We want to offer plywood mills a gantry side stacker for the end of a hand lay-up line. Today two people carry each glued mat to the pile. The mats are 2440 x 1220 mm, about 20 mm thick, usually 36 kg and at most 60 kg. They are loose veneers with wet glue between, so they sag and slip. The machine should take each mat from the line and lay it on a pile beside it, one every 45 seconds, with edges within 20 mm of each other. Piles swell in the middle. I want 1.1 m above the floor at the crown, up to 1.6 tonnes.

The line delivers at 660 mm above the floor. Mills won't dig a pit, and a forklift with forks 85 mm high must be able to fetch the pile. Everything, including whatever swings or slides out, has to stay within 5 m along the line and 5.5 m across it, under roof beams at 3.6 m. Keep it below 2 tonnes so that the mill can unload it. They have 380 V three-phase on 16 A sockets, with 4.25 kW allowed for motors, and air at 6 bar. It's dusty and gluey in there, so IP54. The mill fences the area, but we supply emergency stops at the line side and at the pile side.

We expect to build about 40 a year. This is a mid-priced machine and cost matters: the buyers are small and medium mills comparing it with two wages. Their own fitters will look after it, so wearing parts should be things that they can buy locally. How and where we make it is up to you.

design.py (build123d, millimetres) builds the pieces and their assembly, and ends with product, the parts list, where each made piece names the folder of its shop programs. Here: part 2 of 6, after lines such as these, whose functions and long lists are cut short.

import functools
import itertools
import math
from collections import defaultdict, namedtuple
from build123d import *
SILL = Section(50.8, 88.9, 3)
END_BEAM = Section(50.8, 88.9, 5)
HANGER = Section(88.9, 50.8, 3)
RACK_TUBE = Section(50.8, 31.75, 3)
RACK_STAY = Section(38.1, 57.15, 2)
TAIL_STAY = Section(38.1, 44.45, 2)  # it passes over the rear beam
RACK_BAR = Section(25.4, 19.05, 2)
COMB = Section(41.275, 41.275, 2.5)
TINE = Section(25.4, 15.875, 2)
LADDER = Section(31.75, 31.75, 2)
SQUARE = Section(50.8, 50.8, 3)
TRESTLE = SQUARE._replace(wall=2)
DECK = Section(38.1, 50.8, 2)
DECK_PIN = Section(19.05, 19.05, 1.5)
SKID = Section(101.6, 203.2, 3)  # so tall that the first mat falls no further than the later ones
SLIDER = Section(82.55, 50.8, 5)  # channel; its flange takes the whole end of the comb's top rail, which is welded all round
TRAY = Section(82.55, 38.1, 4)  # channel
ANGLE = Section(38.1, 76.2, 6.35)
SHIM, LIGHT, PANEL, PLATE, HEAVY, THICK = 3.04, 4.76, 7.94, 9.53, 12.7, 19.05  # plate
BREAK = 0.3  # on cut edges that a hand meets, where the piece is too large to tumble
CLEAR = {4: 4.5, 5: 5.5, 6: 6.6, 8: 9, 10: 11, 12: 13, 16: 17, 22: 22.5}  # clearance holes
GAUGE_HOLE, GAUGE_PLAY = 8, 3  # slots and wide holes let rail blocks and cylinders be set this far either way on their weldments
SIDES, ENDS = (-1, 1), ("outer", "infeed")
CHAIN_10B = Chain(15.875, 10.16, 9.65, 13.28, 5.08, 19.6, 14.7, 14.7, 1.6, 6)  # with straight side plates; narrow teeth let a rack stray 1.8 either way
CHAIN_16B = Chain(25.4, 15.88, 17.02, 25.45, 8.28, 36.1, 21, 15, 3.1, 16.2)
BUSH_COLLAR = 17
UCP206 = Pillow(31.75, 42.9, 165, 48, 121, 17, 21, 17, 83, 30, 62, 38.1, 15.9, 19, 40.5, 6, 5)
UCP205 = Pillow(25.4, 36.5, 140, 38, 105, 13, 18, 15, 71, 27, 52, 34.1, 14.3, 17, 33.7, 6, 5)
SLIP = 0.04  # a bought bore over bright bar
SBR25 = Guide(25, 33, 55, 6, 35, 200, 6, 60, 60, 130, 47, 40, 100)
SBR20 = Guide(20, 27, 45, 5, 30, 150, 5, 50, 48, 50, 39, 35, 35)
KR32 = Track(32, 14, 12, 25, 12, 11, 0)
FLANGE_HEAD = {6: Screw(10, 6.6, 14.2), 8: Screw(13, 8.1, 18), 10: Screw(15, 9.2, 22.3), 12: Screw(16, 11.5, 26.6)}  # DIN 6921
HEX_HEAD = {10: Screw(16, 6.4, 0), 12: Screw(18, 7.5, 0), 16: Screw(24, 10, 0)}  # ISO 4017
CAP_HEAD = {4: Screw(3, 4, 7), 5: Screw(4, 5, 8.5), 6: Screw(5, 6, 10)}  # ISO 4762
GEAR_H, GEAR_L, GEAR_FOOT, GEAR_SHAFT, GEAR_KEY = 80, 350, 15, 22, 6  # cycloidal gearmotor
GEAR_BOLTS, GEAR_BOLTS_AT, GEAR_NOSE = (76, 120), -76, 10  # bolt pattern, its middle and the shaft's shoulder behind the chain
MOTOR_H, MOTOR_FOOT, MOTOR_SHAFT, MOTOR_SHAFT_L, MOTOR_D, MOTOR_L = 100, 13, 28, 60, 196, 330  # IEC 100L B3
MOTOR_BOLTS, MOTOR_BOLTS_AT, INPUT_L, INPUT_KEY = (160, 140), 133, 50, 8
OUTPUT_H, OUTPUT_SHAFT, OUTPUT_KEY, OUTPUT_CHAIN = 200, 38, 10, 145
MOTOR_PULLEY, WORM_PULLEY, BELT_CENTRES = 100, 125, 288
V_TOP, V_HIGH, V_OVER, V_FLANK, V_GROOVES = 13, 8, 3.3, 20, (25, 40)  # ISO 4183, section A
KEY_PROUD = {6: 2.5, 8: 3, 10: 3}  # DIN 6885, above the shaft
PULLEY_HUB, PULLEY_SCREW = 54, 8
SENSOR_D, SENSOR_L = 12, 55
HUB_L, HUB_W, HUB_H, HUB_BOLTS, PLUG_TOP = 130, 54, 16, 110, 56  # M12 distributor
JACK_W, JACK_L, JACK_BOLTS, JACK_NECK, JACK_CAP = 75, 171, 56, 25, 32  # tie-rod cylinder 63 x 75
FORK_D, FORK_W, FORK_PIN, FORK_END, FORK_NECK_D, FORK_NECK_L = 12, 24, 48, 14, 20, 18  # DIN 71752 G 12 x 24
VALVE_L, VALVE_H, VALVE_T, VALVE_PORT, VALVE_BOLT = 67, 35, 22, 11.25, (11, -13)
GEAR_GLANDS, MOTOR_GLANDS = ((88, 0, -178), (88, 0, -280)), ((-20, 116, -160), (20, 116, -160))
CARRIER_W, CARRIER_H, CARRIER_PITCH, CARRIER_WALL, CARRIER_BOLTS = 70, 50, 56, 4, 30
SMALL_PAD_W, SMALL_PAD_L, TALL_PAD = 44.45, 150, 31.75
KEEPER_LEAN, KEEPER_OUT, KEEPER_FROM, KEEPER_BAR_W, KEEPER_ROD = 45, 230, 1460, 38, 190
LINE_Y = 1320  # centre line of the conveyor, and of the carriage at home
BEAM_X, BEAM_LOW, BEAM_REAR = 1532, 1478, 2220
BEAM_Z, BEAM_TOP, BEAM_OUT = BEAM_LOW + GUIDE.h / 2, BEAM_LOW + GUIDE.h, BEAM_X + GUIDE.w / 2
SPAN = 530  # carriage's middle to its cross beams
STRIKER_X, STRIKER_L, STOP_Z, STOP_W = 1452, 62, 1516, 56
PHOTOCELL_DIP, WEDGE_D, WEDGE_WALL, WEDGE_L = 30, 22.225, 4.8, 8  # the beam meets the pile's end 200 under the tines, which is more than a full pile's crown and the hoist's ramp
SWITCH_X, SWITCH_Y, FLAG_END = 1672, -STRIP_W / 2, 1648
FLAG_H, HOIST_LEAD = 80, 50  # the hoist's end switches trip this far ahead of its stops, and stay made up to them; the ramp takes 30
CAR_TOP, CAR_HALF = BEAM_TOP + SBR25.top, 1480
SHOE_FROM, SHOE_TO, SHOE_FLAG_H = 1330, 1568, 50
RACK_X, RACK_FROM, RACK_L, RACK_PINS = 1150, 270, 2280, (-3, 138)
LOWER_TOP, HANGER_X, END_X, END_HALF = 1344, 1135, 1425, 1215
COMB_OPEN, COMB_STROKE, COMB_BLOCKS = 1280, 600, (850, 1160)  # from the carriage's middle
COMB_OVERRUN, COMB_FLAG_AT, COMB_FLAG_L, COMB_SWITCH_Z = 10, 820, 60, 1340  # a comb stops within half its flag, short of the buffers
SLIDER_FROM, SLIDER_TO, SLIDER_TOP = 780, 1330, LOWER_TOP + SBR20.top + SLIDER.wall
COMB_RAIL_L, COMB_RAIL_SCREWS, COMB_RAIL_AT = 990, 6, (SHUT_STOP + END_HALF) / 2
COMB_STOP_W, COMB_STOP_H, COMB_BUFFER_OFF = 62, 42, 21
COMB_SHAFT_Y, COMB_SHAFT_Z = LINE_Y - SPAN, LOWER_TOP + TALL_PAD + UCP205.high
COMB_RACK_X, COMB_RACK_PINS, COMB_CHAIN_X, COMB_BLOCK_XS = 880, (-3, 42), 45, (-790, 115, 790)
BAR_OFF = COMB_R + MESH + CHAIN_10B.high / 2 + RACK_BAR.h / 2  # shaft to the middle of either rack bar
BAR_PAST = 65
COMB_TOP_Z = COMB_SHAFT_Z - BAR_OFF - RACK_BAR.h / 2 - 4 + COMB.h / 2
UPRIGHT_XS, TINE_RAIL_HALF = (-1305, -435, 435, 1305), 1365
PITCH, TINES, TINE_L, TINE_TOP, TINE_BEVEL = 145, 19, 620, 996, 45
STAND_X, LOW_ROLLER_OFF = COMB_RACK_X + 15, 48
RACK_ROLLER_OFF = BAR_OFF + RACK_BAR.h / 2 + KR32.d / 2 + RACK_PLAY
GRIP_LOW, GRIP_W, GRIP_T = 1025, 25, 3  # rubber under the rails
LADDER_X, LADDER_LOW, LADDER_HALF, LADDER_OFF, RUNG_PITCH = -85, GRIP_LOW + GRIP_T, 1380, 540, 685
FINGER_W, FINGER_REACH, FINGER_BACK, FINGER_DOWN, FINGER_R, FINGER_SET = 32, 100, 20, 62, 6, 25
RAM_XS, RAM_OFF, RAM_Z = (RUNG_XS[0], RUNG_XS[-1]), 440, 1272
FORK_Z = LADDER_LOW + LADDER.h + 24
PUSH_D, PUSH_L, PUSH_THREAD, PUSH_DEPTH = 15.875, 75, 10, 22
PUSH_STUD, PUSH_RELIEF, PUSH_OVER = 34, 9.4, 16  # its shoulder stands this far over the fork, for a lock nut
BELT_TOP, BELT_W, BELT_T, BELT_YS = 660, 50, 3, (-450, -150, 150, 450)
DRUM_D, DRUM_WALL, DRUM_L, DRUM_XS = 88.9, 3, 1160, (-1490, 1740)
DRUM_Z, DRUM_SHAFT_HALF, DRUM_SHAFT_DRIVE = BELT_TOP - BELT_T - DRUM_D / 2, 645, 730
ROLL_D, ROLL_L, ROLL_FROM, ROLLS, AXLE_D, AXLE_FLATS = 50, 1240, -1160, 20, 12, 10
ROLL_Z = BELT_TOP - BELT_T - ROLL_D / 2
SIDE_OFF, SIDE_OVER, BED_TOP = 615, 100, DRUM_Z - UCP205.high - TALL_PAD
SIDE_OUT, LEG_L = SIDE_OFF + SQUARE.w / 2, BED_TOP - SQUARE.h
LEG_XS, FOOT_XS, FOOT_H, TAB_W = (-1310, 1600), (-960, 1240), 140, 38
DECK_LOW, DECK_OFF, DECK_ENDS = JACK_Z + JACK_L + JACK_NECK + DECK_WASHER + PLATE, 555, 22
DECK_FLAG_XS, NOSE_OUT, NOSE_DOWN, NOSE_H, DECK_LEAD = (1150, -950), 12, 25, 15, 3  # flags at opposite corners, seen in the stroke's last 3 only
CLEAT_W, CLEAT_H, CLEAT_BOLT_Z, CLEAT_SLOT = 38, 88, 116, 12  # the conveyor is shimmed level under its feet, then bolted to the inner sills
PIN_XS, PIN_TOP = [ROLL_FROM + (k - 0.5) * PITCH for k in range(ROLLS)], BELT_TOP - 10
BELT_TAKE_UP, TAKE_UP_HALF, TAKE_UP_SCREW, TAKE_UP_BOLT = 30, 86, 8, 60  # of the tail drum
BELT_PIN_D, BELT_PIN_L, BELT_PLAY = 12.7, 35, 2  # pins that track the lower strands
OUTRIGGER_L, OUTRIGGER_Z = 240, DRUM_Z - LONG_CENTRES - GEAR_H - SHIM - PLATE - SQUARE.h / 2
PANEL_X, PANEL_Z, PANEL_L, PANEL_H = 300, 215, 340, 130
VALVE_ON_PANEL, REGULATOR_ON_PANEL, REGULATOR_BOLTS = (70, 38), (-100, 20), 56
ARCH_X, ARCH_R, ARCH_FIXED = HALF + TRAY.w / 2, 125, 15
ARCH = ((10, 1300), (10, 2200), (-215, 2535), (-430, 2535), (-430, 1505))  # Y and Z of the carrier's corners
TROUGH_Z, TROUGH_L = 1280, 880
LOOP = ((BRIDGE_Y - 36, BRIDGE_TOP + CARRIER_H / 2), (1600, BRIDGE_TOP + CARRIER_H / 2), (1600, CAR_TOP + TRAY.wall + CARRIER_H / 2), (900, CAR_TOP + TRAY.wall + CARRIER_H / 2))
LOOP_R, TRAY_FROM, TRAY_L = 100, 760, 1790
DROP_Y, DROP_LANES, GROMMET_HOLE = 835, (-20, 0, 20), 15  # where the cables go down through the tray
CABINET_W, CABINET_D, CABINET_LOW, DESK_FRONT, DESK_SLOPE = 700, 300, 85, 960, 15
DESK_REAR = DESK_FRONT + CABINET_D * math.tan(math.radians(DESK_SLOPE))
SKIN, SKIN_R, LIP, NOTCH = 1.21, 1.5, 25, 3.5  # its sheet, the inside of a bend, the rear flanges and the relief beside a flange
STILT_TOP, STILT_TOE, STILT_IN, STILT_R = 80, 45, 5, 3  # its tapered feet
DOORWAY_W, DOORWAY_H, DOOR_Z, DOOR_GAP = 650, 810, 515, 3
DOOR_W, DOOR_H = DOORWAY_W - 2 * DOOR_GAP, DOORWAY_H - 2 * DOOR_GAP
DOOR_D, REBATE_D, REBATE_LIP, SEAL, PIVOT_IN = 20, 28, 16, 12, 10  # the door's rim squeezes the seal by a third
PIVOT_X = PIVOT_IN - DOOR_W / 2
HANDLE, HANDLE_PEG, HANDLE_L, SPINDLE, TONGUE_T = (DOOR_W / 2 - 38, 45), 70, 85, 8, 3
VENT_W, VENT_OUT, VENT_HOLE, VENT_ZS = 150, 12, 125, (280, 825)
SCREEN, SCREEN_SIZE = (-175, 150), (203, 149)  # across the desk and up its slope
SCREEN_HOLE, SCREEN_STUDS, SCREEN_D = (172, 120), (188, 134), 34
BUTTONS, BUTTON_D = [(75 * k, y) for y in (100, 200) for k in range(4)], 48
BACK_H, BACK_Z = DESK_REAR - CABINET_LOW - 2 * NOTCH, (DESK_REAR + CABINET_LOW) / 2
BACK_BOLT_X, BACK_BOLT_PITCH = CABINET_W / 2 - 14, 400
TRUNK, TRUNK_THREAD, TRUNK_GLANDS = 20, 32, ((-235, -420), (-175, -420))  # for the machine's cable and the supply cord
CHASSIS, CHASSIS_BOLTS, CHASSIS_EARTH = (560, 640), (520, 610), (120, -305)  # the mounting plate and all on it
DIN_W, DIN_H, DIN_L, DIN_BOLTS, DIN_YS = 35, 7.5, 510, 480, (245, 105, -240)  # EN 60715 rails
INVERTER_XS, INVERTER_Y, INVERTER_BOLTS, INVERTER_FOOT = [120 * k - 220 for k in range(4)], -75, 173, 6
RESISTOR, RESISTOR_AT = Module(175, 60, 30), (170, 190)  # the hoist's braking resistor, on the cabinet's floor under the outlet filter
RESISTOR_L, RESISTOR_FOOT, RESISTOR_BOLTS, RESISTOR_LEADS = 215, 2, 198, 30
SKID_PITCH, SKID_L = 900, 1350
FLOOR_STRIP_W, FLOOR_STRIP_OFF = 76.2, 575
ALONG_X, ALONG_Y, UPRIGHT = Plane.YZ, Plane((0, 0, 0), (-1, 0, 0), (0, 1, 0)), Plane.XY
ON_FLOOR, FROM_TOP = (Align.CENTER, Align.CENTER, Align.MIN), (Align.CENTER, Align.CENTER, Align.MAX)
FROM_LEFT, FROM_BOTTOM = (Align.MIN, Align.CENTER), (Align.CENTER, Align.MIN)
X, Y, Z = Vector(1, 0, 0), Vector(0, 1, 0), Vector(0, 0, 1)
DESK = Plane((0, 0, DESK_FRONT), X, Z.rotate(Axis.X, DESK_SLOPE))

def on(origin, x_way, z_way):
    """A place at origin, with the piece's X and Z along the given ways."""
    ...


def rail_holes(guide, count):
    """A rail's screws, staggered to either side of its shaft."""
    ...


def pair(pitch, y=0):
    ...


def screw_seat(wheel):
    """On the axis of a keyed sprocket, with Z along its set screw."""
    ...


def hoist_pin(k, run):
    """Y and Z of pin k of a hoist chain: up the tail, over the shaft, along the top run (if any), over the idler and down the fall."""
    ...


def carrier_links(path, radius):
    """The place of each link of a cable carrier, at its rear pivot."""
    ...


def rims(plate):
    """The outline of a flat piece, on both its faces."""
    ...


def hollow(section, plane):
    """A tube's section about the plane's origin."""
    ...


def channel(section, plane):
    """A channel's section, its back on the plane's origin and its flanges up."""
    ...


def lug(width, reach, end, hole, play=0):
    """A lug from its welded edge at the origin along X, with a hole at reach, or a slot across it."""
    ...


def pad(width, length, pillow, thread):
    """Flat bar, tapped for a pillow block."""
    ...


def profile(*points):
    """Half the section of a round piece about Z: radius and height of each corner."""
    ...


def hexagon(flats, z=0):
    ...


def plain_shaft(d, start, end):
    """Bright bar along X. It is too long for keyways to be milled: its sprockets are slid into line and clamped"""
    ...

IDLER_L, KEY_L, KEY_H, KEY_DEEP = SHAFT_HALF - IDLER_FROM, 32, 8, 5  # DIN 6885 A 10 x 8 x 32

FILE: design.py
def make_wedge_washer():
    """One on either side of its strip tips the photocell down."""
    with BuildPart() as wedge:
        Cylinder(WEDGE_D / 2, 2 * WEDGE_L)
        Hole(WEDGE_D / 2 - WEDGE_WALL)
        split(bisect_by=Plane((0, 0, 0), z_dir=Z.rotate(Axis.Y, -PHOTOCELL_DIP)))
    return wedge.part


def make_height_flag():
    with BuildPart() as flag:
        with BuildSketch():
            Rectangle(FLAG_END - BEAM_OUT, FLAG_H, align=FROM_LEFT)
        extrude(amount=PLATE / 2, both=True)
    return flag.part


def make_carrier_arm():
    with BuildPart() as arm:
        with BuildSketch() as outline:
            Rectangle(ARCH_X + CARRIER_W / 2 + 5 - BEAM_OUT, 76, align=FROM_LEFT)
            fillet(outline.vertices().group_by(Axis.X)[-1], 8)
            with Locations((ARCH_X - BEAM_OUT, 0)), GridLocations(CARRIER_BOLTS, 0, 2, 1):
                Circle(2, mode=Mode.SUBTRACT)  # M4
        extrude(amount=-PLATE)
    return arm.part


BRACKET_HOLE = 60


def make_sensor_bracket():
    with BuildPart() as bracket:
        with BuildSketch():
            Rectangle(ANGLE.w, ANGLE.wall, align=(Align.MIN, Align.MIN))
            Rectangle(ANGLE.wall, ANGLE.h, align=(Align.MIN, Align.MIN))
        extrude(amount=16, both=True)
        with Locations(Plane.YZ), Locations((BRACKET_HOLE, 0)):
            Hole((SENSOR_D + 0.5) / 2, ANGLE.wall + 1)
    return bracket.part


FOOT_AT = 36  # a carrier's screws, from the end link's rear pivot


def make_carrier_trough():
    with BuildPart() as trough:
        extrude(channel(TRAY, UPRIGHT), TROUGH_L)
        chamfer(trough.faces().filter_by(Axis.Z).edges(), BREAK)
        with Locations(Plane.XZ), Locations((0, ARCH[0][1] + FOOT_AT - TROUGH_Z)), GridLocations(CARRIER_BOLTS, 0, 2, 1):
            Hole(2, TRAY.wall + 1)  # M4
    return trough.part


def make_shuttle_shaft():
    return plain_shaft(UCP206.bore, -RACK_X - 10, RACK_X + 10)


# ================================================================ carriage
def make_upper_cross_beam():
    with BuildPart() as beam:
        extrude(hollow(SILL, ALONG_X), CAR_HALF, both=True)
        chamfer(beam.faces().filter_by(Axis.X).edges(), BREAK)
    return beam.part


def make_block_shoe():
    with BuildPart() as shoe:
        with BuildSketch():
            with Locations((SHOE_FROM - BEAM_X, 0)):
                RectangleRounded(SHOE_TO - SHOE_FROM, SBR25.long, 8, align=FROM_LEFT)
            with GridLocations(SBR25.bolts_x, SBR25.bolts_y, 2, 2):
                SlotCenterToCenter(2 * GAUGE_PLAY, GAUGE_HOLE, mode=Mode.SUBTRACT)
        extrude(amount=PLATE)
    return shoe.part


def make_shuttle_flag():
    """Steel for the inductive switches, beside the aluminium block"""
    with BuildPart() as flag:
        Box(SBR25.long, SHOE_FLAG_H, LIGHT, align=ON_FLOOR)
    return flag.part


def make_striker():
    with BuildPart() as striker:
        extrude(hollow(SQUARE, UPRIGHT), -STRIKER_L)
    return striker.part


def make_rack_tube():
    with BuildPart() as tube:
        extrude(hollow(RACK_TUBE, ALONG_Y), RACK_L)
        chamfer(tube.faces().filter_by(Axis.Y).edges(), BREAK)
    return tube.part


def make_rack_stay():
    with BuildPart() as tube:
        extrude(hollow(RACK_STAY, ALONG_Y), RACK_FROM + 15 - (LINE_Y - SPAN - SILL.w / 2))
        chamfer(tube.faces().filter_by(Axis.Y).edges(), BREAK)
    return tube.part


def make_tail_stay():
    with BuildPart() as tube:
        extrude(hollow(TAIL_STAY, ALONG_Y), RACK_FROM + RACK_L - 15 - (LINE_Y + SPAN + SILL.w / 2))
        chamfer(tube.faces().filter_by(Axis.Y).edges(), BREAK)
    return tube.part


def make_hanger():
    with BuildPart() as hanger:
        extrude(hollow(HANGER, UPRIGHT), CAR_TOP - SILL.h - LOWER_TOP)
    return hanger.part


def make_lower_cross_beam():
    with BuildPart() as beam:
        extrude(hollow(SILL, ALONG_X), END_X - END_BEAM.w / 2, both=True)
    return beam.part


def make_end_beam():
    with BuildPart() as beam:
        extrude(hollow(END_BEAM, ALONG_Y), END_HALF, both=True)
        with Locations(*[(0, s * COMB_RAIL_AT, END_BEAM.h / 2) for s in SIDES]), Locations(*rail_holes(SBR20, COMB_RAIL_SCREWS)):
            Hole(SBR20.screw / 2, END_BEAM.wall + 1)
    return beam.part


def comb_stop(below):
    """A plate across the end beam, tapped for a buffer; the slider passes over it."""
    with BuildSketch() as outline:
        with Locations((0, -below)):
            Rectangle(COMB_STOP_W, below + COMB_STOP_H, align=FROM_BOTTOM)
        fillet(outline.vertices().group_by(Axis.Y)[-1], 12)
        with Locations((COMB_BUFFER_OFF, SBR20.axis)):
            Circle(3, mode=Mode.SUBTRACT)  # M6
    return outline.sketch


def make_end_beam_cap():
    with BuildPart() as cap:
        extrude(comb_stop(END_BEAM.h), -PLATE)
    return cap.part


def make_shut_stop():
    with BuildPart() as stop:
        extrude(comb_stop(0), -PLATE)
    return stop.part


def make_motor_bearer():
    with BuildPart() as bearer:
        extrude(hollow(SQUARE, ALONG_Y), SPAN - SILL.w / 2, both=True)
    return bearer.part


RACK_ROLLERS = ((-LOW_ROLLER_OFF, -RACK_ROLLER_OFF), (0, RACK_ROLLER_OFF))  # from the comb shaft's axis


def make_roller_stand():
    """About the comb shaft's axis; it sits over the front corner of the lower cross beam."""
    seat, front, edge = LOWER_TOP - COMB_SHAFT_Z, -LOW_ROLLER_OFF - 22, 22
    with BuildPart() as stand:
        with BuildSketch() as outline:
            Polygon((edge, seat), (edge, RACK_ROLLER_OFF + edge), (-edge, RACK_ROLLER_OFF + edge), (front, seat + edge), (front, -RACK_ROLLER_OFF - edge),
                    (-SILL.w / 2, -RACK_ROLLER_OFF - edge), (-SILL.w / 2, seat), align=None)
            fillet(outline.vertices().group_by(Axis.Y)[-1], 12)
            with Locations(*RACK_ROLLERS):
                Circle(KR32.seat / 2, mode=Mode.SUBTRACT)
        extrude(amount=HEAVY / 2, both=True)
    return stand.part


def make_ram_lug():
    with BuildPart() as plate:
        extrude(lug(60, SPAN - SILL.w / 2 - RAM_OFF, 30, CLEAR[22], GAUGE_PLAY), -PLATE)  # ISO 6432 nose M22 x 1.5
    return plate.part


def make_carrier_tray():
    foot = (carrier_links(LOOP, LOOP_R)[-1] * Pos(FOOT_AT, 0)).position.X
    with BuildPart() as tray:
        extrude(channel(TRAY, UPRIGHT), TRAY_L)
        chamfer(tray.faces().filter_by(Axis.Z).edges(), BREAK)
        with Locations(Plane.XZ), Locations((0, foot - TRAY_FROM)), GridLocations(CARRIER_BOLTS, 0, 2, 1):
            Hole(2, TRAY.wall + 1)  # M4
        with Locations(Plane.XZ), Locations(*[(lane, DROP_Y - TRAY_FROM) for lane in DROP_LANES]):
            Hole(GROMMET_HOLE / 2, TRAY.wall + 1)
    return tray.part


VALVE_ON_SEAT, HUB_ON_SEAT = (-80, 10), (85, 0)


def make_valve_seat():
    """Carries the carriage's valve and distributor"""
    with BuildPart() as plate:
        with BuildSketch():
            with Locations((0, -25)):
                RectangleRounded(320, 110, 8)
            with Locations((VALVE_ON_SEAT[0], VALVE_ON_SEAT[1] + VALVE_BOLT[1])), GridLocations(2 * VALVE_BOLT[0], 0, 2, 1):
                Circle(2, mode=Mode.SUBTRACT)  # M4
            with Locations(HUB_ON_SEAT), GridLocations(HUB_BOLTS, 0, 2, 1):
                Circle(2, mode=Mode.SUBTRACT)
        extrude(amount=-PANEL)
        chamfer(rims(plate), BREAK)
    return plate.part


def make_comb_shaft():
    return plain_shaft(UCP205.bore, -COMB_RACK_X - 8, COMB_RACK_X + 8)


# ================================================================ combs
def make_slider():
    with BuildPart() as slider:
        extrude(channel(SLIDER, UPRIGHT), SLIDER_TO - SLIDER_FROM)
        chamfer(slider.faces().filter_by(Axis.Z).edges(), BREAK)
        with BuildSketch(Plane.XZ), Locations(*[(0, at - SLIDER_FROM) for at in COMB_BLOCKS]), GridLocations(SBR20.bolts_x, SBR20.bolts_y, 2, 2):
            SlotCenterToCenter(2 * GAUGE_PLAY, GAUGE_HOLE)
        extrude(amount=-SLIDER.wall, mode=Mode.SUBTRACT)
    return slider.part


def make_comb_flag():
    with BuildPart() as flag:
        Box(COMB_FLAG_L, COMB_FLAG_L, LIGHT, align=ON_FLOOR)
    return flag.part


def make_comb_top_rail():
    with BuildPart() as rail:
        extrude(hollow(COMB, ALONG_X), END_X - SLIDER.w / 2, both=True)
        chamfer(rail.faces().filter_by(Axis.X).edges(), BREAK)
    return rail.part


def make_comb_upright():
    with BuildPart() as upright:
        extrude(hollow(COMB, UPRIGHT), COMB_TOP_Z - TINE_TOP - 1.5 * COMB.h)
    return upright.part


def make_tine_rail():
    with BuildPart() as rail:
        extrude(hollow(COMB, ALONG_X), TINE_RAIL_HALF, both=True)
        chamfer(rail.faces().filter_by(Axis.X).edges(), BREAK)
    return rail.part


def make_tine():
    """Its tip is a ramp, which lifts a drooping edge of the mat."""
    with BuildPart() as tine:
        extrude(hollow(TINE, ALONG_Y), TINE_L + TINE.h)
        split(bisect_by=Plane((0, TINE_L, 0), z_dir=Y.rotate(Axis.X, TINE_BEVEL)), keep=Keep.BOTTOM)
    return tine.part


def make_lower_rack_bar():
    with BuildPart() as bar:
        extrude(hollow(RACK_BAR, ALONG_Y), COMB_OPEN - COMB.w / 2 - SPAN + BAR_PAST)
        chamfer(bar.faces().filter_by(Axis.Y).edges(), BREAK)
    return bar.part


def make_upper_rack_bar():
    with BuildPart() as bar:
        extrude(hollow(RACK_BAR, ALONG_Y), BAR_PAST + SPAN + COMB_OPEN + COMB.w / 2)
        chamfer(bar.faces().filter_by(Axis.Y).edges(), BREAK)
    return bar.part


def make_rack_riser():
    with BuildPart() as riser:
        extrude(hollow(COMB, UPRIGHT), COMB_SHAFT_Z + BAR_OFF - RACK_BAR.h / 2 - COMB_TOP_Z - COMB.h / 2)
    return riser.part


# ================================================================ hold-down
def make_hold_down_rail():
    with BuildPart() as rail:
        extrude(hollow(LADDER, ALONG_X), LADDER_HALF, both=True)
        chamfer(rail.faces().filter_by(Axis.X).edges(), BREAK)
    return rail.part


def make_hold_down_rung():
    with BuildPart() as rung:
        extrude(hollow(LADDER, ALONG_Y), LADDER_OFF - LADDER.w / 2, both=True)
    return rung.part


def make_fork_lug():
    with BuildPart() as plate:
        extrude(lug(36, FORK_Z - LADDER_LOW - LADDER.h, 18, FORK_D + 0.3), PLATE / 2, both=True)
    return plate.part


def make_slotted_fork_lug():
    """The rear rods float in these, so that the frame can't spring them sideways."""
    with BuildPart() as plate:
        extrude(lug(40, FORK_Z - LADDER_LOW - LADDER.h, 18, FORK_D + 0.3, GAUGE_PLAY), PLATE / 2, both=True)
    return plate.part


def make_finger_pad():
    with BuildPart() as plate:
        with BuildSketch():
            RectangleRounded(FINGER_W + 14, LADDER.w - 6, 3)
            Circle(4, mode=Mode.SUBTRACT)  # M8
        extrude(amount=-PLATE)
    return plate.part


def make_edge_finger():
    """About its bolt. It hangs beside the mat's edge, between two tines, and strips the mat off them."""
    with BuildPart() as finger:
        with BuildSketch(Plane.XZ) as side:
            Polygon((-FINGER_BACK, 0), (FINGER_REACH, 0), (FINGER_REACH, -FINGER_DOWN), (FINGER_REACH + SHIM, -FINGER_DOWN), (FINGER_REACH + SHIM, SHIM), (-FINGER_BACK, SHIM), align=None)
            for wall in (0, SHIM):
                fillet(side.vertices().sort_by_distance((FINGER_REACH + wall, wall, 0))[0], FINGER_R + wall)
        extrude(amount=FINGER_W / 2, both=True)
        with BuildSketch(), Locations((FINGER_SET / 2, 0)):
            SlotCenterToCenter(FINGER_SET, CLEAR[8])
        extrude(amount=SHIM, mode=Mode.SUBTRACT)
    return finger.part


def make_grip_strip():
    with BuildPart() as strip:
        Box(2 * LADDER_HALF, GRIP_W, GRIP_T, align=ON_FLOOR)
    return strip.part


def make_push_rod():
    r, t = PUSH_D / 2, FORK_D / 2
    with BuildPart() as rod:
        revolve(profile((0, -PUSH_STUD), (t - 1, -PUSH_STUD), (t, 1 - PUSH_STUD), (t, -3), (PUSH_RELIEF / 2, -3), (PUSH_RELIEF / 2, 0), (r, 0), (r, PUSH_L - 0.5), (r - 0.5, PUSH_L), (0, PUSH_L)))
        with Locations((0, 0, PUSH_L)):
            Hole(PUSH_THREAD / 2, PUSH_DEPTH)  # M10 x 1.25, ISO 6432 rod end
            Hole(4.4, PUSH_DEPTH + 5)
    return rod.part


# ================================================================ conveyor
def make_conveyor_side():
    with BuildPart() as rail:
        extrude(hollow(SQUARE, ALONG_X), DRUM_XS[1] - DRUM_XS[0] + 2 * SIDE_OVER)
        chamfer(rail.faces().filter_by(Axis.X).edges(), BREAK)
    return rail.part


def make_conveyor_leg():
    with BuildPart() as leg:
        extrude(hollow(TRESTLE, UPRIGHT), LEG_L)
        chamfer(leg.faces().filter_by(Axis.Z).edges(), BREAK)
    return leg.part


def make_conveyor_low_rail():
    with BuildPart() as rail:
        extrude(hollow(TRESTLE, ALONG_X), LEG_XS[1] - LEG_XS[0] - SQUARE.w)
    return rail.part


def make_conveyor_cross_tube():
    with BuildPart() as tube:
        extrude(hollow(TRESTLE, ALONG_Y), SIDE_OFF - SQUARE.w / 2, both=True)
    return tube.part


def make_conveyor_foot():
    with BuildPart() as foot:
        extrude(hollow(HANGER, UPRIGHT), FOOT_H)
    return foot.part


def make_conveyor_cleat():
    """About its bolt."""
    with BuildPart() as cleat:
        with BuildSketch():
            with Locations((0, -22)):
                RectangleRounded(CLEAT_W, CLEAT_H, 5, align=FROM_BOTTOM)
            SlotCenterToCenter(CLEAT_SLOT, CLEAR[10], rotation=90, mode=Mode.SUBTRACT)
        extrude(amount=PANEL)
    return cleat.part


def make_drum_gusset():
    with BuildPart() as gusset:
        with BuildSketch():
            Polygon((0, 0), (0, -130), (15, -130), (195, -45), (195, 0), align=None)
        extrude(amount=LIGHT / 2, both=True)
    return gusset.part


def make_outrigger():
    with BuildPart() as tube:
        extrude(hollow(SQUARE, ALONG_X), -OUTRIGGER_L)
    return tube.part


def make_roller_tab():
    """About the roller's axis; the axle's flats drop into the slot."""
    with BuildPart() as tab:
        with BuildSketch() as outline:
            with Locations((0, LEG_L + 8 - ROLL_Z)):
                Rectangle(TAB_W, ROLL_Z + 8 - LEG_L, align=FROM_BOTTOM)
            fillet(outline.vertices().group_by(Axis.Y)[-1], 12)
            with Locations((0, -AXLE_D / 2)):
                Rectangle(AXLE_FLATS + 0.3, 30, align=FROM_BOTTOM, mode=Mode.SUBTRACT)
        extrude(amount=LIGHT / 2, both=True)
    return tab.part


def make_belt_guide_pin():
    with BuildPart() as pin:
        Cylinder(BELT_PIN_D / 2, BELT_PIN_L, align=ON_FLOOR)
    return pin.part


def make_take_up_plate():
    with BuildPart() as plate:
        with BuildSketch():
            with Locations((-TAKE_UP_HALF, 0)):
                Rectangle(2 * TAKE_UP_HALF + HEAVY, SMALL_PAD_W, align=FROM_LEFT)
            with GridLocations(UCP205.bolts, 0, 2, 1):
                SlotCenterToCenter(BELT_TAKE_UP, CLEAR[10], mode=Mode.SUBTRACT)
        extrude(amount=-PLATE)
    return plate.part


def make_take_up_spacer():
    with BuildPart() as spacer:
        Box(HEAVY, SMALL_PAD_W, TALL_PAD - PLATE, align=ON_FLOOR)
    return spacer.part


def make_take_up_post():
    with BuildPart() as post:
        extrude(lug(SMALL_PAD_W, TALL_PAD + TAKE_UP_SCREW, 15, 10), HEAVY)  # M10
    return post.part


def make_nut_bar():
    with BuildPart() as bar:
        extrude(pad(25.4, UCP205.bolts + 30, UCP205, 10), -HEAVY)
    return bar.part


def make_cylinder_plate():
    with BuildPart() as plate:
        with BuildSketch():
            with Locations((25, 25)):
                RectangleRounded(150, 150, 8)
            with GridLocations(JACK_BOLTS, JACK_BOLTS, 2, 2):
                Circle(CLEAR[8] / 2, mode=Mode.SUBTRACT)
        extrude(amount=PLATE / 2, both=True)
    return plate.part


def make_valve_panel():
    with BuildPart() as panel:
        with BuildSketch():
            RectangleRounded(PANEL_L, PANEL_H, 8)
            with Locations((VALVE_ON_PANEL[0], VALVE_ON_PANEL[1] + VALVE_BOLT[1])), GridLocations(2 * VALVE_BOLT[0], 0, 2, 1):
                Circle(2, mode=Mode.SUBTRACT)  # M4
            with Locations((REGULATOR_ON_PANEL[0], REGULATOR_ON_PANEL[1] + 28)), GridLocations(REGULATOR_BOLTS, 0, 2, 1):
                Circle(2, mode=Mode.SUBTRACT)
        extrude(amount=-PANEL)
        chamfer(rims(panel), BREAK)
    return panel.part


def make_distributor_plate():
    with BuildPart() as plate:
        with BuildSketch():
            with Locations((0, -15)):
                RectangleRounded(HUB_L + 10, HUB_W + 40, 8)
            with GridLocations(HUB_BOLTS, 0, 2, 1):
                Circle(2, mode=Mode.SUBTRACT)  # M4
        extrude(amount=-LIGHT)
    return plate.part


def make_drum_tube():
    with BuildPart() as tube:
        with BuildSketch(ALONG_X):
            Circle(DRUM_D / 2)
            Circle(DRUM_D / 2 - DRUM_WALL, mode=Mode.SUBTRACT)
        extrude(amount=DRUM_L / 2, both=True)
        chamfer(tube.faces().filter_by(Axis.X).edges(), BREAK)
    return tube.part


def make_drum_disc():
    with BuildPart() as disc:
        with BuildSketch():
            Circle(DRUM_D / 2 - DRUM_WALL - 0.2)  # it centres in the tube
            Circle(UCP205.bore / 2 + 0.15, mode=Mode.SUBTRACT)
        extrude(amount=-PLATE)
    return disc.part


def make_drive_drum_shaft():
    return plain_shaft(UCP205.bore, -DRUM_SHAFT_HALF, DRUM_SHAFT_DRIVE)


def make_tail_drum_shaft():
    return plain_shaft(UCP205.bore, -DRUM_SHAFT_HALF, DRUM_SHAFT_HALF)


# ================================================================ pin deck and pallet
def make_deck_rail():
    with BuildPart() as rail:
        extrude(hollow(DECK, ALONG_X), PIN_XS[-1] - PIN_XS[0] + 2 * DECK_ENDS)
        chamfer(rail.faces().filter_by(Axis.X).edges(), BREAK)
    return rail.part


def make_deck_rung():
    with BuildPart() as rung:
        extrude(hollow(DECK, ALONG_Y), (DECK_OFF - DECK.w) / 2, both=True)
    return rung.part


def make_deck_lug():
    with BuildPart() as plate:
        with BuildSketch():
            with Locations((15, 15)):
                RectangleRounded(84, 84, 8)
            Circle(16 / 2 + GAUGE_PLAY, mode=Mode.SUBTRACT)  # rod end M16 x 1.5, between two washers
        extrude(amount=PLATE / 2, both=True)
    return plate.part


def make_deck_flag():
    """It hangs under a deck rail, its nose outward along X."""
    half, tip, low = DECK.w / 2 - 4, DECK.w / 2 + NOSE_OUT, -NOSE_DOWN - NOSE_H
    with BuildPart() as flag:
        with BuildSketch():
            Polygon((-half, 0), (-half, low), (tip, low), (tip, -NOSE_DOWN), (half, -NOSE_DOWN), (half, 0), align=None)
        extrude(amount=HEAVY / 2, both=True)
    return flag.part


def make_deck_pin():
    with BuildPart() as pin:
        extrude(hollow(DECK_PIN, UPRIGHT), PIN_TOP - DECK_LOW - DECK.h)
    return pin.part


def make_pallet_skid():
    with BuildPart() as skid:
        extrude(hollow(SKID, ALONG_Y), SKID_L / 2, both=True)
        chamfer(skid.faces().filter_by(Axis.Y).edges(), BREAK)
    return skid.part


def make_floor_strip():
    """It ties the skids, and is flat enough for a truck's forks to pass over it."""
    with BuildPart() as strip:
        Box(2 * SKID_PITCH + SKID.w, FLOOR_STRIP_W, LIGHT, align=ON_FLOOR)
    return strip.part


# ================================================================ control cabinet
CABINET_OUTLINE = ((CABINET_D, DESK_REAR), (0, DESK_FRONT), (0, CABINET_LOW), (CABINET_D, CABINET_LOW))


def folded(plane, *points, thick=SKIN, radius=SKIN_R):
    """The section of a bent sheet, whose outside runs anticlockwise through the points."""
    outside = [Vector(point) for point in points]
    inward = [Z.cross(q - p).normalized() for p, q in zip(outside, outside[1:])]
    inside = [p + (a + b) * thick / (1 + a.dot(b)) for p, a, b in zip(outside, inward[:1] + inward, inward + inward[-1:])]
    with BuildSketch(plane) as outline:
        Polygon(*outside, *inside[::-1], align=None)
        for bends, r in ((inside[1:-1], radius), (outside[1:-1], radius + thick)):
            fillet([outline.vertices().sort_by_distance(corner)[0] for corner in bends], r)
    return outline.sketch


def pan(width, height, deep):
    """Its face on the XY plane, four flanges below."""
    with BuildPart() as sheet:
        for plane, across, along in ((Plane.XZ, width / 2, height / 2), (Plane.YZ, height / 2, width / 2)):
            extrude(folded(plane, (across, -deep), (across, 0), (-across, 0), (-across, -deep)), along - NOTCH, both=True)
    return sheet.part


def make_cabinet_shell():
    """Desk, front and floor in one sheet. Its corner seams with the sides are welded and ground smooth."""
    with BuildPart() as shell:
        extrude(folded(Plane.YZ, (CABINET_D, DESK_REAR - LIP), *CABINET_OUTLINE, (CABINET_D, CABINET_LOW + LIP)), CABINET_W / 2 - SKIN, both=True)
        with BuildSketch(Plane.XZ), Locations((0, DOOR_Z)):
            RectangleRounded(DOORWAY_W, DOORWAY_H, 2)
        extrude(amount=-SKIN, mode=Mode.SUBTRACT)
        with BuildSketch(DESK):
            with Locations(SCREEN):
                RectangleRounded(*SCREEN_HOLE, 1)
                with GridLocations(*SCREEN_STUDS, 2, 2):
                    Circle(CLEAR[5] / 2)
            with Locations(*BUTTONS):
                Circle(CLEAR[22] / 2)  # IEC 60947-5-1
        extrude(amount=-2 * SKIN, mode=Mode.SUBTRACT)
        with Locations((*RESISTOR_AT, CABINET_LOW + SKIN)), Locations(*pair(RESISTOR_BOLTS)):
            Hole(CLEAR[5] / 2, SKIN)
    return shell.part


def cabinet_side(s, vent_z):
    flange = [(s * CABINET_W / 2, CABINET_D - LIP), (s * CABINET_W / 2, CABINET_D), (s * (CABINET_W / 2 - LIP), CABINET_D)]
    with BuildPart() as side:
        with BuildSketch(Plane.YZ.offset(s * CABINET_W / 2)) as outline:
            Polygon(*CABINET_OUTLINE, align=None)
            fillet(outline.vertices().group_by(Axis.X)[0], SKIN_R + SKIN)
            with Locations((CABINET_D / 2, vent_z)):
                RectangleRounded(VENT_HOLE, VENT_HOLE, 1, mode=Mode.SUBTRACT)
        extrude(amount=-s * SKIN)
        split(bisect_by=Plane.XZ.offset(NOTCH - CABINET_D))
        extrude(folded(Plane.XY.offset(BACK_Z), *flange[::s]), BACK_Z - CABINET_LOW - LIP - 0.5, both=True)
        with Locations(Plane.XZ.offset(-CABINET_D)), Locations((s * BACK_BOLT_X, BACK_Z)), GridLocations(0, BACK_BOLT_PITCH, 1, 3):
            Hole(CLEAR[6] / 2, 2 * SKIN)
    return side.part


def make_cabinet_left_side():
    return cabinet_side(-1, VENT_ZS[0])


def make_cabinet_right_side():
    return cabinet_side(1, VENT_ZS[1])


def make_cabinet_foot():
    """An angle about its outer corner; both legs taper toward the floor."""
    with BuildPart() as foot:
        extrude(folded(Plane.XY, (0, STILT_TOP), (0, 0), (STILT_TOP, 0), thick=SHIM, radius=STILT_R), CABINET_LOW)
        with BuildSketch(Plane.XZ, Plane.YZ):
            Polygon((STILT_TOE, 0), (STILT_TOP, 0), (STILT_TOP, CABINET_LOW - 5), align=None)
        extrude(amount=2 * SHIM, both=True, mode=Mode.SUBTRACT)
    return foot.part


def make_cabinet_rebate():
    """The frame behind the doorway, which carries the seal and the door's pivots"""
    with BuildPart() as rebate:
        add(pan(DOORWAY_W + 2 * SKIN, DOORWAY_H + 2 * SKIN, REBATE_D))
        with BuildSketch():
            RectangleRounded(DOORWAY_W - 2 * REBATE_LIP, DOORWAY_H - 2 * REBATE_LIP, 5)
        extrude(amount=-SKIN, mode=Mode.SUBTRACT)
        with Locations(Plane.XZ), Locations((PIVOT_X, PIVOT_IN - REBATE_D - SKIN)):
            Hole(CLEAR[6] / 2, DOORWAY_H)
    return rebate.part

def make_cabinet_door():
    with BuildPart() as door:
        add(pan(DOOR_W, DOOR_H, DOOR_D))
        with Locations(HANDLE):
            Hole(CLEAR[22] / 2)
            with Locations((0, -HANDLE_PEG)):
                Hole(CLEAR[6] / 2)
        with Locations(Plane.XZ), Locations((PIVOT_X, -PIVOT_IN)):
            Hole(CLEAR[6] / 2, DOOR_H)
    return door.part


def make_cabinet_back():
    """Seen from inside"""
    with BuildPart() as back:
        with BuildSketch():
            RectangleRounded(CABINET_W - 2 * SKIN, BACK_H, 4)
            with GridLocations(2 * BACK_BOLT_X, BACK_BOLT_PITCH, 2, 3):
                Circle(GAUGE_HOLE / 2, mode=Mode.SUBTRACT)
            with GridLocations(*CHASSIS_BOLTS, 2, 2):
                Circle(GAUGE_HOLE / 2, mode=Mode.SUBTRACT)
            with Locations(*TRUNK_GLANDS):
                Circle(TRUNK_THREAD / 2 + 0.25, mode=Mode.SUBTRACT)
        extrude(amount=-SKIN)
        chamfer(rims(back), BREAK)
    return back.part


DIN_SCREWS = [at for y in DIN_YS for at in pair(DIN_BOLTS, y)]
INVERTER_SCREWS = [(x, INVERTER_Y + s * INVERTER_BOLTS / 2) for x in INVERTER_XS for s in SIDES]


def make_mounting_plate():
    with BuildPart() as plate:
        with BuildSketch():
            RectangleRounded(*CHASSIS, 8)
            with GridLocations(*CHASSIS_BOLTS, 2, 2):
                Circle(CLEAR[6] / 2, mode=Mode.SUBTRACT)
            with Locations(*DIN_SCREWS, *INVERTER_SCREWS):
                Circle(2, mode=Mode.SUBTRACT)  # M4
            with Locations(CHASSIS_EARTH):
                Circle(2.5, mode=Mode.SUBTRACT)  # M5
        extrude(amount=-SHIM)
        chamfer(rims(plate), BREAK)
    return plate.part


# ================================================================ bought: fasteners
def make_flange_bolt(d, length):
    head = FLANGE_HEAD[d]
    with BuildPart() as bolt:
        revolve(profile((0, -length), (d / 2, -length), (d / 2, 0), (head.flange / 2, 0), (head.flange / 2, 0.15 * d), (0.45 * head.flats, 0.35 * d), (0, 0.35 * d)))
        extrude(hexagon(head.flats), head.head)
    return bolt.part


def make_hex_bolt(d, length):
    with BuildPart() as bolt:
        extrude(hexagon(HEX_HEAD[d].flats), HEX_HEAD[d].head)
        Cylinder(d / 2, length, align=FROM_TOP)
    return bolt.part


def make_cap_screw(d, length):
    head = CAP_HEAD[d]
    with BuildPart() as screw:
        Cylinder(head.flange / 2, head.head, align=ON_FLOOR)
        Cylinder(d / 2, length, align=FROM_TOP)
        extrude(hexagon(head.flats, head.head), -0.55 * d, mode=Mode.SUBTRACT)
    return screw.part


def make_set_screw(d):
    with BuildPart() as screw:
        Cylinder(d / 2, d, align=FROM_TOP)
        extrude(hexagon(d / 2), -d / 3, mode=Mode.SUBTRACT)
    return screw.part


def make_nut(d, flats, high):
    with BuildPart() as nut:
        extrude(hexagon(flats), high)
        Hole(d / 2)
    return nut.part


def make_lock_nut(d, flats, high):
    with BuildPart() as nut:
        extrude(hexagon(flats), high)
        with Locations((0, 0, high)):
            Cone(0.47 * flats, 0.4 * flats, 0.3 * d, align=ON_FLOOR)
        Hole(d / 2)
    return nut.part


def make_washer(bore, outside, thick):
    with BuildPart() as washer:
        Cylinder(outside / 2, thick, align=ON_FLOOR)
        Hole(bore / 2)
    return washer.part


def make_keeper_rod():
    with BuildPart() as rod:
        Cylinder(6, KEEPER_ROD, align=FROM_TOP)
    return rod.part


def make_clamp_bush(bush):
    """Its collar stands on the hub's end, the slit sleeve lies below."""
    head = CAP_HEAD[6]
    with BuildPart() as clamp:
        Cylinder(bush.outside / 2, bush.grip, align=FROM_TOP)
        Cylinder(bush.flange / 2, BUSH_COLLAR, align=ON_FLOOR)
        with BuildSketch(Plane.XY.offset(BUSH_COLLAR)), PolarLocations(bush.flange / 2 - 6, bush.screws, start_angle=180 / bush.screws):
            Circle(head.flange / 2)
            RegularPolygon(head.flats / 2, 6, major_radius=False, mode=Mode.SUBTRACT)
        extrude(amount=head.head)
        Hole(bush.bore / 2)
        Box(bush.flange, 1.5, 4 * bush.grip, align=(Align.MIN, Align.CENTER, Align.CENTER), mode=Mode.SUBTRACT)
    return clamp.part


def make_idler_key():
    with BuildPart() as key:
        with BuildSketch():
            SlotOverall(KEY_L, OUTPUT_KEY)
        extrude(amount=KEY_H)
    return key.part


def make_buffer(d, long, stud, stud_long):
    with BuildPart() as buffer:
        Cylinder(d / 2, long, align=ON_FLOOR)
        Cylinder(stud / 2, stud_long, align=FROM_TOP)
    return buffer.part


# ================================================================ bought: chains, sprockets and belts
def side_plate(chain, high, z):
    with BuildSketch(Plane.XY.offset(z)) as outline:
        if chain.waist < high:
            with GridLocations(chain.pitch, 0, 2, 1):
                Circle(high / 2)
            Rectangle(chain.pitch, chain.waist)
        else:
            SlotCenterToCenter(chain.pitch, high)
    return outline.sketch


@functools.cache
def inner_link(chain):
    with BuildPart() as link:
        for s in SIDES:
            extrude(side_plate(chain, chain.high, s * chain.inside / 2), s * (chain.link - chain.inside) / 2)
        with GridLocations(chain.pitch, 0, 2, 1):
            Cylinder(chain.roller / 2, chain.inside)
    return link.part


@functools.cache
def outer_link(chain):
    with BuildPart() as link:
        for s in SIDES:
            extrude(side_plate(chain, chain.high - 0.6, s * (chain.link / 2 + 0.1)), s * chain.plate)
        with GridLocations(chain.pitch, 0, 2, 1):
            Cylinder(chain.pin / 2, chain.width)
    return link.part


def roller_chain(chain, first, pins):
    """Through pins in the XY plane, counted from first; an outer link starts at each even pin."""
    places = [on((p + q) / 2, q - p, Z) for p, q in zip(pins, pins[1:])]
    with BuildPart() as links:
        with Locations(*places[first % 2 :: 2]):
            add(outer_link(chain))
        with Locations(*places[1 - first % 2 :: 2]):
            add(inner_link(chain))
    return links.part


def make_hoist_chain(first, last, run=0):
    # Each chain is three lengths: the fall goes with the lift frame, the tail with its weight, and the run lies on the sprockets
    return roller_chain(CHAIN_16B, first, [hoist_pin(k, run) for k in range(first, last + 1)])


def make_chain_rack(first, last):
    return roller_chain(CHAIN_10B, first, [X * k * CHAIN_10B.pitch for k in range(first, last + 1)])


def make_drive_chain(driving, driven, links, centres):
    """An endless chain round two sprockets."""
    wheels, halves = (driving, driven), []
    tops = [Y * (wheel.chain.pitch / 2 / math.sin(math.pi / wheel.teeth)) for wheel in wheels]
    run = (links - (driving.teeth + driven.teeth) / 2) / 2
    for wheel, top, other in zip(wheels, tops, tops[::-1]):
        wrap, strand = wheel.teeth / 2, X * centres + top - other
        halves.append([top.rotate(Axis.Z, 180 * k / wrap) if k < wrap else strand * ((k - wrap) / run) - top for k in range(round(wrap + run))])
    out, back = halves
    return roller_chain(driving.chain, 0, out + [X * centres - pin for pin in back] + out[:1])


def key_top(bore, key):
    return bore / 2 + KEY_PROUD[key]


def keyed_bore(bore, key):
    with BuildSketch() as outline:
        Circle((bore + SLIP) / 2)
        Rectangle(key_top(bore, key) + 0.3, key + SLIP, align=FROM_LEFT)
    return outline.sketch


def shaft_key(z, key, length):
    """The outline of the key that comes with a motor's or reducer's shaft."""
    with BuildSketch(Plane.YZ) as outline:
        with Locations((0, z)):
            SlotOverall(length, key, rotation=90)
    return outline.sketch


def tooth_gap(wheel):
    """ISO 606, on the X axis."""
    chain = wheel.chain
    centre = X * (chain.pitch / 2 / math.sin(math.pi / wheel.teeth))
    seat, half_angle = 0.505 * chain.roller + 0.069 * chain.roller ** (1 / 3), 63 - 45 / wheel.teeth
    root = centre + (-X * seat).rotate(Axis.Z, -half_angle)
    tip = root + (Y * 0.68 * chain.roller).rotate(Axis.Z, 3 - half_angle)
    with BuildSketch() as gap:
        with BuildLine():
            ThreePointArc(root, centre - X * seat, (root.X, -root.Y))
            Polyline(root, tip, (tip.X + chain.pitch, 0), (tip.X, -tip.Y), (root.X, -root.Y))
        make_face()
    return gap.sketch


def make_sprocket(wheel, bore=0, key=0):
    """Teeth about the XY plane, hub along Z; keyed with a set screw, or bored for its clamp bush."""
    chain, t = wheel.chain, wheel.chain.tooth / 2
    tips = chain.pitch / 2 / math.sin(math.pi / wheel.teeth) + 0.21 * chain.pitch
    gap = tooth_gap(wheel)
    with BuildPart() as sprocket:
        with BuildSketch():
            Circle(tips)
            with PolarLocations(0, wheel.teeth):
                add(gap, mode=Mode.SUBTRACT)
        extrude(amount=t, both=True)
        Cylinder(wheel.hub / 2, wheel.long - t, align=ON_FLOOR)
        if key:
            extrude(keyed_bore(bore, key), wheel.long, both=True, mode=Mode.SUBTRACT)
            with Locations(screw_seat(wheel)):
                Cylinder(min(key, 8) / 2, wheel.hub, align=ON_FLOOR, mode=Mode.SUBTRACT)
        else:
            Hole(wheel.bush.outside / 2)
            chamfer(sprocket.edges().filter_by(GeomType.CIRCLE).filter_by(lambda edge: abs(2 * edge.radius - wheel.bush.outside) < 0.01), 0.8)
    return sprocket.part


def v_section(pitch_d, z, deep):
    top = pitch_d / 2 + V_OVER
    low = V_TOP / 2 - deep * math.tan(math.radians(V_FLANK))
    return profile((top, z - V_TOP / 2), (top, z + V_TOP / 2), (top - deep, z + low), (top - deep, z - low))


def make_pulley(pitch_d, bore):
    rim, rim_from = pitch_d / 2 + V_OVER, V_GROOVES[0] - 10
    with BuildPart() as pulley:
        revolve(profile((0, 0), (PULLEY_HUB / 2, 0), (PULLEY_HUB / 2, rim_from), (rim, rim_from), (rim, INPUT_L), (rim - 18, INPUT_L), (rim - 20, INPUT_L - 12),
                        (PULLEY_HUB / 2, INPUT_L - 12), (PULLEY_HUB / 2 - 2, INPUT_L), (0, INPUT_L)))
        for z in V_GROOVES:
            revolve(v_section(pitch_d, z, V_HIGH + 4), mode=Mode.SUBTRACT)
        extrude(keyed_bore(bore, INPUT_KEY), INPUT_L, mode=Mode.SUBTRACT)
        with Locations(Plane((0, 0, PULLEY_SCREW), Y, X)):
            Cylinder(4, PULLEY_HUB, align=ON_FLOOR, mode=Mode.SUBTRACT)
    return pulley.part


def make_v_belt():
    r1, r2 = MOTOR_PULLEY / 2, WORM_PULLEY / 2
    slope = math.degrees(math.asin((r2 - r1) / BELT_CENTRES))
    out = Y.rotate(Axis.Z, slope)
    a, b = out * r1, X * BELT_CENTRES + out * r2
    section = v_section(MOTOR_PULLEY, 0, V_HIGH).rotate(Axis.Z, 90 + slope)
    with BuildPart() as belt:
        with BuildLine() as pitch_line:
            Line(a, b)
            ThreePointArc(b, (BELT_CENTRES + r2, 0), (b.X, -b.Y))
            Line((b.X, -b.Y), (a.X, -a.Y))
            ThreePointArc((a.X, -a.Y), (-r1, 0), a)
        sweep(section, pitch_line.wire())
    return belt.part


def make_conveyor_belt():
    with BuildPart() as belt:
        with BuildSketch(Plane.XZ):
            SlotCenterToCenter(DRUM_XS[1] - DRUM_XS[0], DRUM_D + 2 * BELT_T)
            SlotCenterToCenter(DRUM_XS[1] - DRUM_XS[0], DRUM_D, mode=Mode.SUBTRACT)
        extrude(amount=BELT_W / 2, both=True)
    return belt.part


# ================================================================ bought: bearings and guides
def make_pillow_block(size):
    """About the shaft's axis, which lies along Y."""
    hub = size.top - size.high
    with BuildPart() as housing:
        with BuildSketch(Plane.XY.offset(-size.high)):
            RectangleRounded(size.long, size.wide, 0.3 * size.wide)
            with GridLocations(size.bolts, 0, 2, 1):
                SlotOverall(size.slot, size.hole, mode=Mode.SUBTRACT)
        extrude(amount=size.foot)
        with BuildSketch(Plane.XZ):
            Circle(hub)
            Polygon((-1.1 * hub, -size.high), (1.1 * hub, -size.high), (0.98 * hub, 0), (-0.98 * hub, 0), align=None)
        extrude(amount=size.body / 2, both=True)
        with Locations(Rot(0, 40, 0)):
            Cylinder(3, hub + 7, align=ON_FLOOR)  # grease nipple
        with Locations(Plane.XZ):
            Hole(size.rim / 2 + 0.05)
        with Locations(*[Plane.XZ.offset(s * size.body / 2) for s in SIDES]):
            Cylinder(size.seat / 2 - 1.5, size.body - size.race, mode=Mode.SUBTRACT)
    return housing.part


def make_inner_ring(size):
    with BuildPart() as ring:
        with BuildSketch(ALONG_Y.offset(-size.short)):
            Circle(size.rim / 2)
            Circle((size.bore + SLIP) / 2, mode=Mode.SUBTRACT)
        extrude(amount=size.ring)
        chamfer(ring.edges().filter_by(GeomType.CIRCLE), 0.6)
        with Locations((0, size.ring - size.short - size.end, 0)):
            Cylinder(size.grub / 2, size.rim, align=ON_FLOOR, mode=Mode.SUBTRACT)
    return ring.part


def make_round_rail(guide, length, screws):
    with BuildPart() as rail:
        with BuildSketch(ALONG_Y):
            Rectangle(guide.base, guide.foot, align=FROM_BOTTOM)
            Polygon((-0.5 * guide.d, 0), (0.5 * guide.d, 0), (0, guide.axis), align=None)
            with Locations((0, guide.axis)):
                Circle(guide.d / 2)
        extrude(amount=length / 2, both=True)
        with GridLocations(guide.holes, guide.pitch, 2, screws):
            Hole(CLEAR[guide.screw] / 2, guide.foot)
    return rail.part


def make_bush_block(guide):
    """Over its rail's foot."""
    with BuildPart() as block:
        with BuildSketch(ALONG_Y) as outline:
            with Locations((0, guide.top - guide.high)):
                Rectangle(guide.wide, guide.high, align=FROM_BOTTOM)
            chamfer(outline.vertices().group_by(Axis.Y)[0], 3)
            Polygon((-0.7 * guide.d, 0), (0.7 * guide.d, 0), (0, guide.axis), align=None, mode=Mode.SUBTRACT)
            with Locations((0, guide.axis)):
                Circle((guide.d + SLIP) / 2, mode=Mode.SUBTRACT)
        extrude(amount=guide.long / 2, both=True)
        with Locations((0, 0, guide.top)), GridLocations(guide.bolts_x, guide.bolts_y, 2, 2):
            Hole(3, 14)
    return block.part


def make_roller_stud(size):
    """Its shoulder on the XY plane, the thread below."""
    collar, journal = 0.7 * size.stud + 3, 0.6 * size.stud
    with BuildPart() as stud:
        revolve(profile((0, -size.long), (size.stud / 2, -size.long), (size.stud / 2, 0), (collar, 0), (collar, 2.9), (journal, 2.9),
                        (journal, size.wide - 0.9), (collar, size.wide - 0.9), (collar, size.wide + 1.6), (0, size.wide + 1.6)))
        with Locations((size.throw, 0)):
            Cylinder(size.seat / 2, size.seat_long, align=FROM_TOP)
        extrude(hexagon(0.4 * size.stud, size.wide + 1.6), -5, mode=Mode.SUBTRACT)
    return stud.part


def make_roller_ring(size):
    collar, journal, top = 0.7 * size.stud + 3.2, 0.6 * size.stud + 0.03, size.wide + 1
    with BuildPart() as ring:
        revolve(profile((journal, 3), (collar, 3), (collar, 1), (size.d / 2, 1), (size.d / 2, top), (collar, top), (collar, top - 2), (journal, top - 2)))
    return ring.part


def make_roller_axle():
    with BuildPart() as axle:
        with BuildSketch(ALONG_Y):
            Circle(AXLE_D / 2)
        extrude(amount=SIDE_OUT + 12, both=True)
        with GridLocations(AXLE_FLATS + 4, 2 * SIDE_OUT + 12, 2, 2):
            Box(4, 14, AXLE_D, mode=Mode.SUBTRACT)
    return axle.part


def make_roller_shell():
    r, end, bore = ROLL_D / 2, ROLL_L / 2, AXLE_D / 2 + 0.03
    with BuildPart() as shell:
        revolve(profile((bore, -end), (r, -end), (r, end), (bore, end), (bore, end - 14), (r - 1.5, end - 14), (r - 1.5, 14 - end), (bore, 14 - end)))
    return shell.part


# ================================================================ bought: motors and reducer
def make_gearmotor_case():
    """The output along Z, the foot below in Y; the chain runs in the XY plane."""
    with BuildPart() as case:
        revolve(profile((15.05, -GEAR_NOSE - 2), (36, -GEAR_NOSE - 2), (36, -22), (42, -22), (47, -128), (75, -132), (75, -146), (62, -146), (62, -160), (75, -160), (75, -172),
                        (58, -180), (58, -280), (71, -280), (71, -298), (68, -302), (68, -GEAR_L), (0, -GEAR_L), (0, -110.1), (15.05, -110.1)))
        fillet(case.edges().filter_by(GeomType.CIRCLE).group_by(Axis.Z)[0], 14)  # the fan cowl's nose
        with BuildSketch(ALONG_Y.offset(-GEAR_H)):
            with Locations((0, GEAR_BOLTS_AT)):
                RectangleRounded(GEAR_BOLTS[1] + 28, GEAR_BOLTS[0] + 28, 8)
                with GridLocations(*reversed(GEAR_BOLTS), 2, 2):
                    Circle(CLEAR[10] / 2, mode=Mode.SUBTRACT)
        extrude(amount=GEAR_FOOT)
        with Locations((0, -50, GEAR_BOLTS_AT)):
            Box(56, 44, 84)
        with Locations((0, 0, -230)), PolarLocations(62, 20):
            Box(13, 3, 96)  # cooling fins
        with BuildSketch(Plane.XY.offset(-132)), PolarLocations(64, 4, start_angle=0, angular_range=240):
            RegularPolygon(7, 6)
        extrude(amount=6)
        with Locations((0, 0, -153)), PolarLocations(64, 4, start_angle=0, angular_range=240):
            Cylinder(8, 16)  # bolt bosses between the gear's flange and the motor's
        with Locations(Plane((0, 72, -139), z_dir=Y)):
            Cylinder(6, 12, align=ON_FLOOR)  # oil plug
        with Locations((82, 0, -229)):
            Box(44, 76, 76)  # terminal box
        lid = Plane((104, 0, -229), Y, X)
        with BuildSketch(lid):
            RectangleRounded(82, 82, 8)
        extrude(amount=8, taper=15)
        with Locations(lid), GridLocations(62, 62, 2, 2):
            Cylinder(3.5, 10, align=ON_FLOOR)  # the lid's screws
        with Locations(GEAR_GLANDS[0]):
            Cylinder(10, GEAR_GLANDS[0][2] - GEAR_GLANDS[1][2], align=FROM_TOP)
        with Locations((0, 0, -GEAR_L)), PolarLocations(35, 12):
            Box(32, 6, 6, mode=Mode.SUBTRACT)  # fan grille
    return case.part


def make_gearmotor_shaft():
    # Shaft and key
    with BuildPart() as shaft:
        revolve(profile((0, -110), (15, -110), (15, -GEAR_NOSE), (GEAR_SHAFT / 2, -GEAR_NOSE), (GEAR_SHAFT / 2, 24), (GEAR_SHAFT / 2 - 1, 25), (0, 25)))
        extrude(shaft_key(10, GEAR_KEY, 25), key_top(GEAR_SHAFT, GEAR_KEY))
    return shaft.part


MOTOR_BODY, MOTOR_R, ROTOR_R, JOURNAL_R = 275, 84, 48, 15  # the motor's inside


def make_hoist_motor_housing():
    """Its shaft's shoulder on the XY plane, the feet below in Y."""
    bore = JOURNAL_R + 0.05
    with BuildPart() as housing:
        revolve(profile((bore, -2), (42, -2), (MOTOR_R, -22), (MOTOR_R, -MOTOR_BODY), (bore, -MOTOR_BODY), (bore, 20 - MOTOR_BODY), (ROTOR_R + 0.4, 20 - MOTOR_BODY), (ROTOR_R + 0.4, -30), (bore, -30)))
        with Locations((0, 0, -140)), PolarLocations(MOTOR_D / 2 - 8, 17, start_angle=-14, angular_range=221):
            Box(16, 3, 210)  # cooling fins
        with Locations((0, MOTOR_FOOT / 2 - MOTOR_H, -MOTOR_BOLTS_AT)), GridLocations(140, 0, 2, 1):
            Box(58, MOTOR_FOOT, 175)
        with Locations((0, -78, -MOTOR_BOLTS_AT)), GridLocations(96, 0, 2, 1):
            Box(14, 40, 175)
        with Locations(ALONG_Y.offset(-MOTOR_H)), Locations((0, -MOTOR_BOLTS_AT)), GridLocations(*MOTOR_BOLTS, 2, 2):
            Hole(6, MOTOR_FOOT)
        with Locations((0, 106, -92)):
            Box(96, 60, 96)  # terminal box
        with Locations(*MOTOR_GLANDS):
            Cylinder(11, 22, align=ON_FLOOR)
    return housing.part


def make_hoist_motor_rotor():
    fan = -MOTOR_BODY - 14
    with BuildPart() as rotor:
        revolve(profile((0, MOTOR_SHAFT_L), (MOTOR_SHAFT / 2, MOTOR_SHAFT_L), (MOTOR_SHAFT / 2, 0), (JOURNAL_R, 0), (JOURNAL_R, -30.1), (20, -30.1), (20, -75), (ROTOR_R, -75), (ROTOR_R, -200),
                        (20, -200), (20, 20.1 - MOTOR_BODY), (JOURNAL_R, 20.1 - MOTOR_BODY), (JOURNAL_R, fan - 22), (0, fan - 22)))
        extrude(shaft_key(28, INPUT_KEY, 50), key_top(MOTOR_SHAFT, INPUT_KEY))
        with Locations((0, 0, fan - 10)), PolarLocations(46, 7):
            Box(66, 3, 20)
    return rotor.part
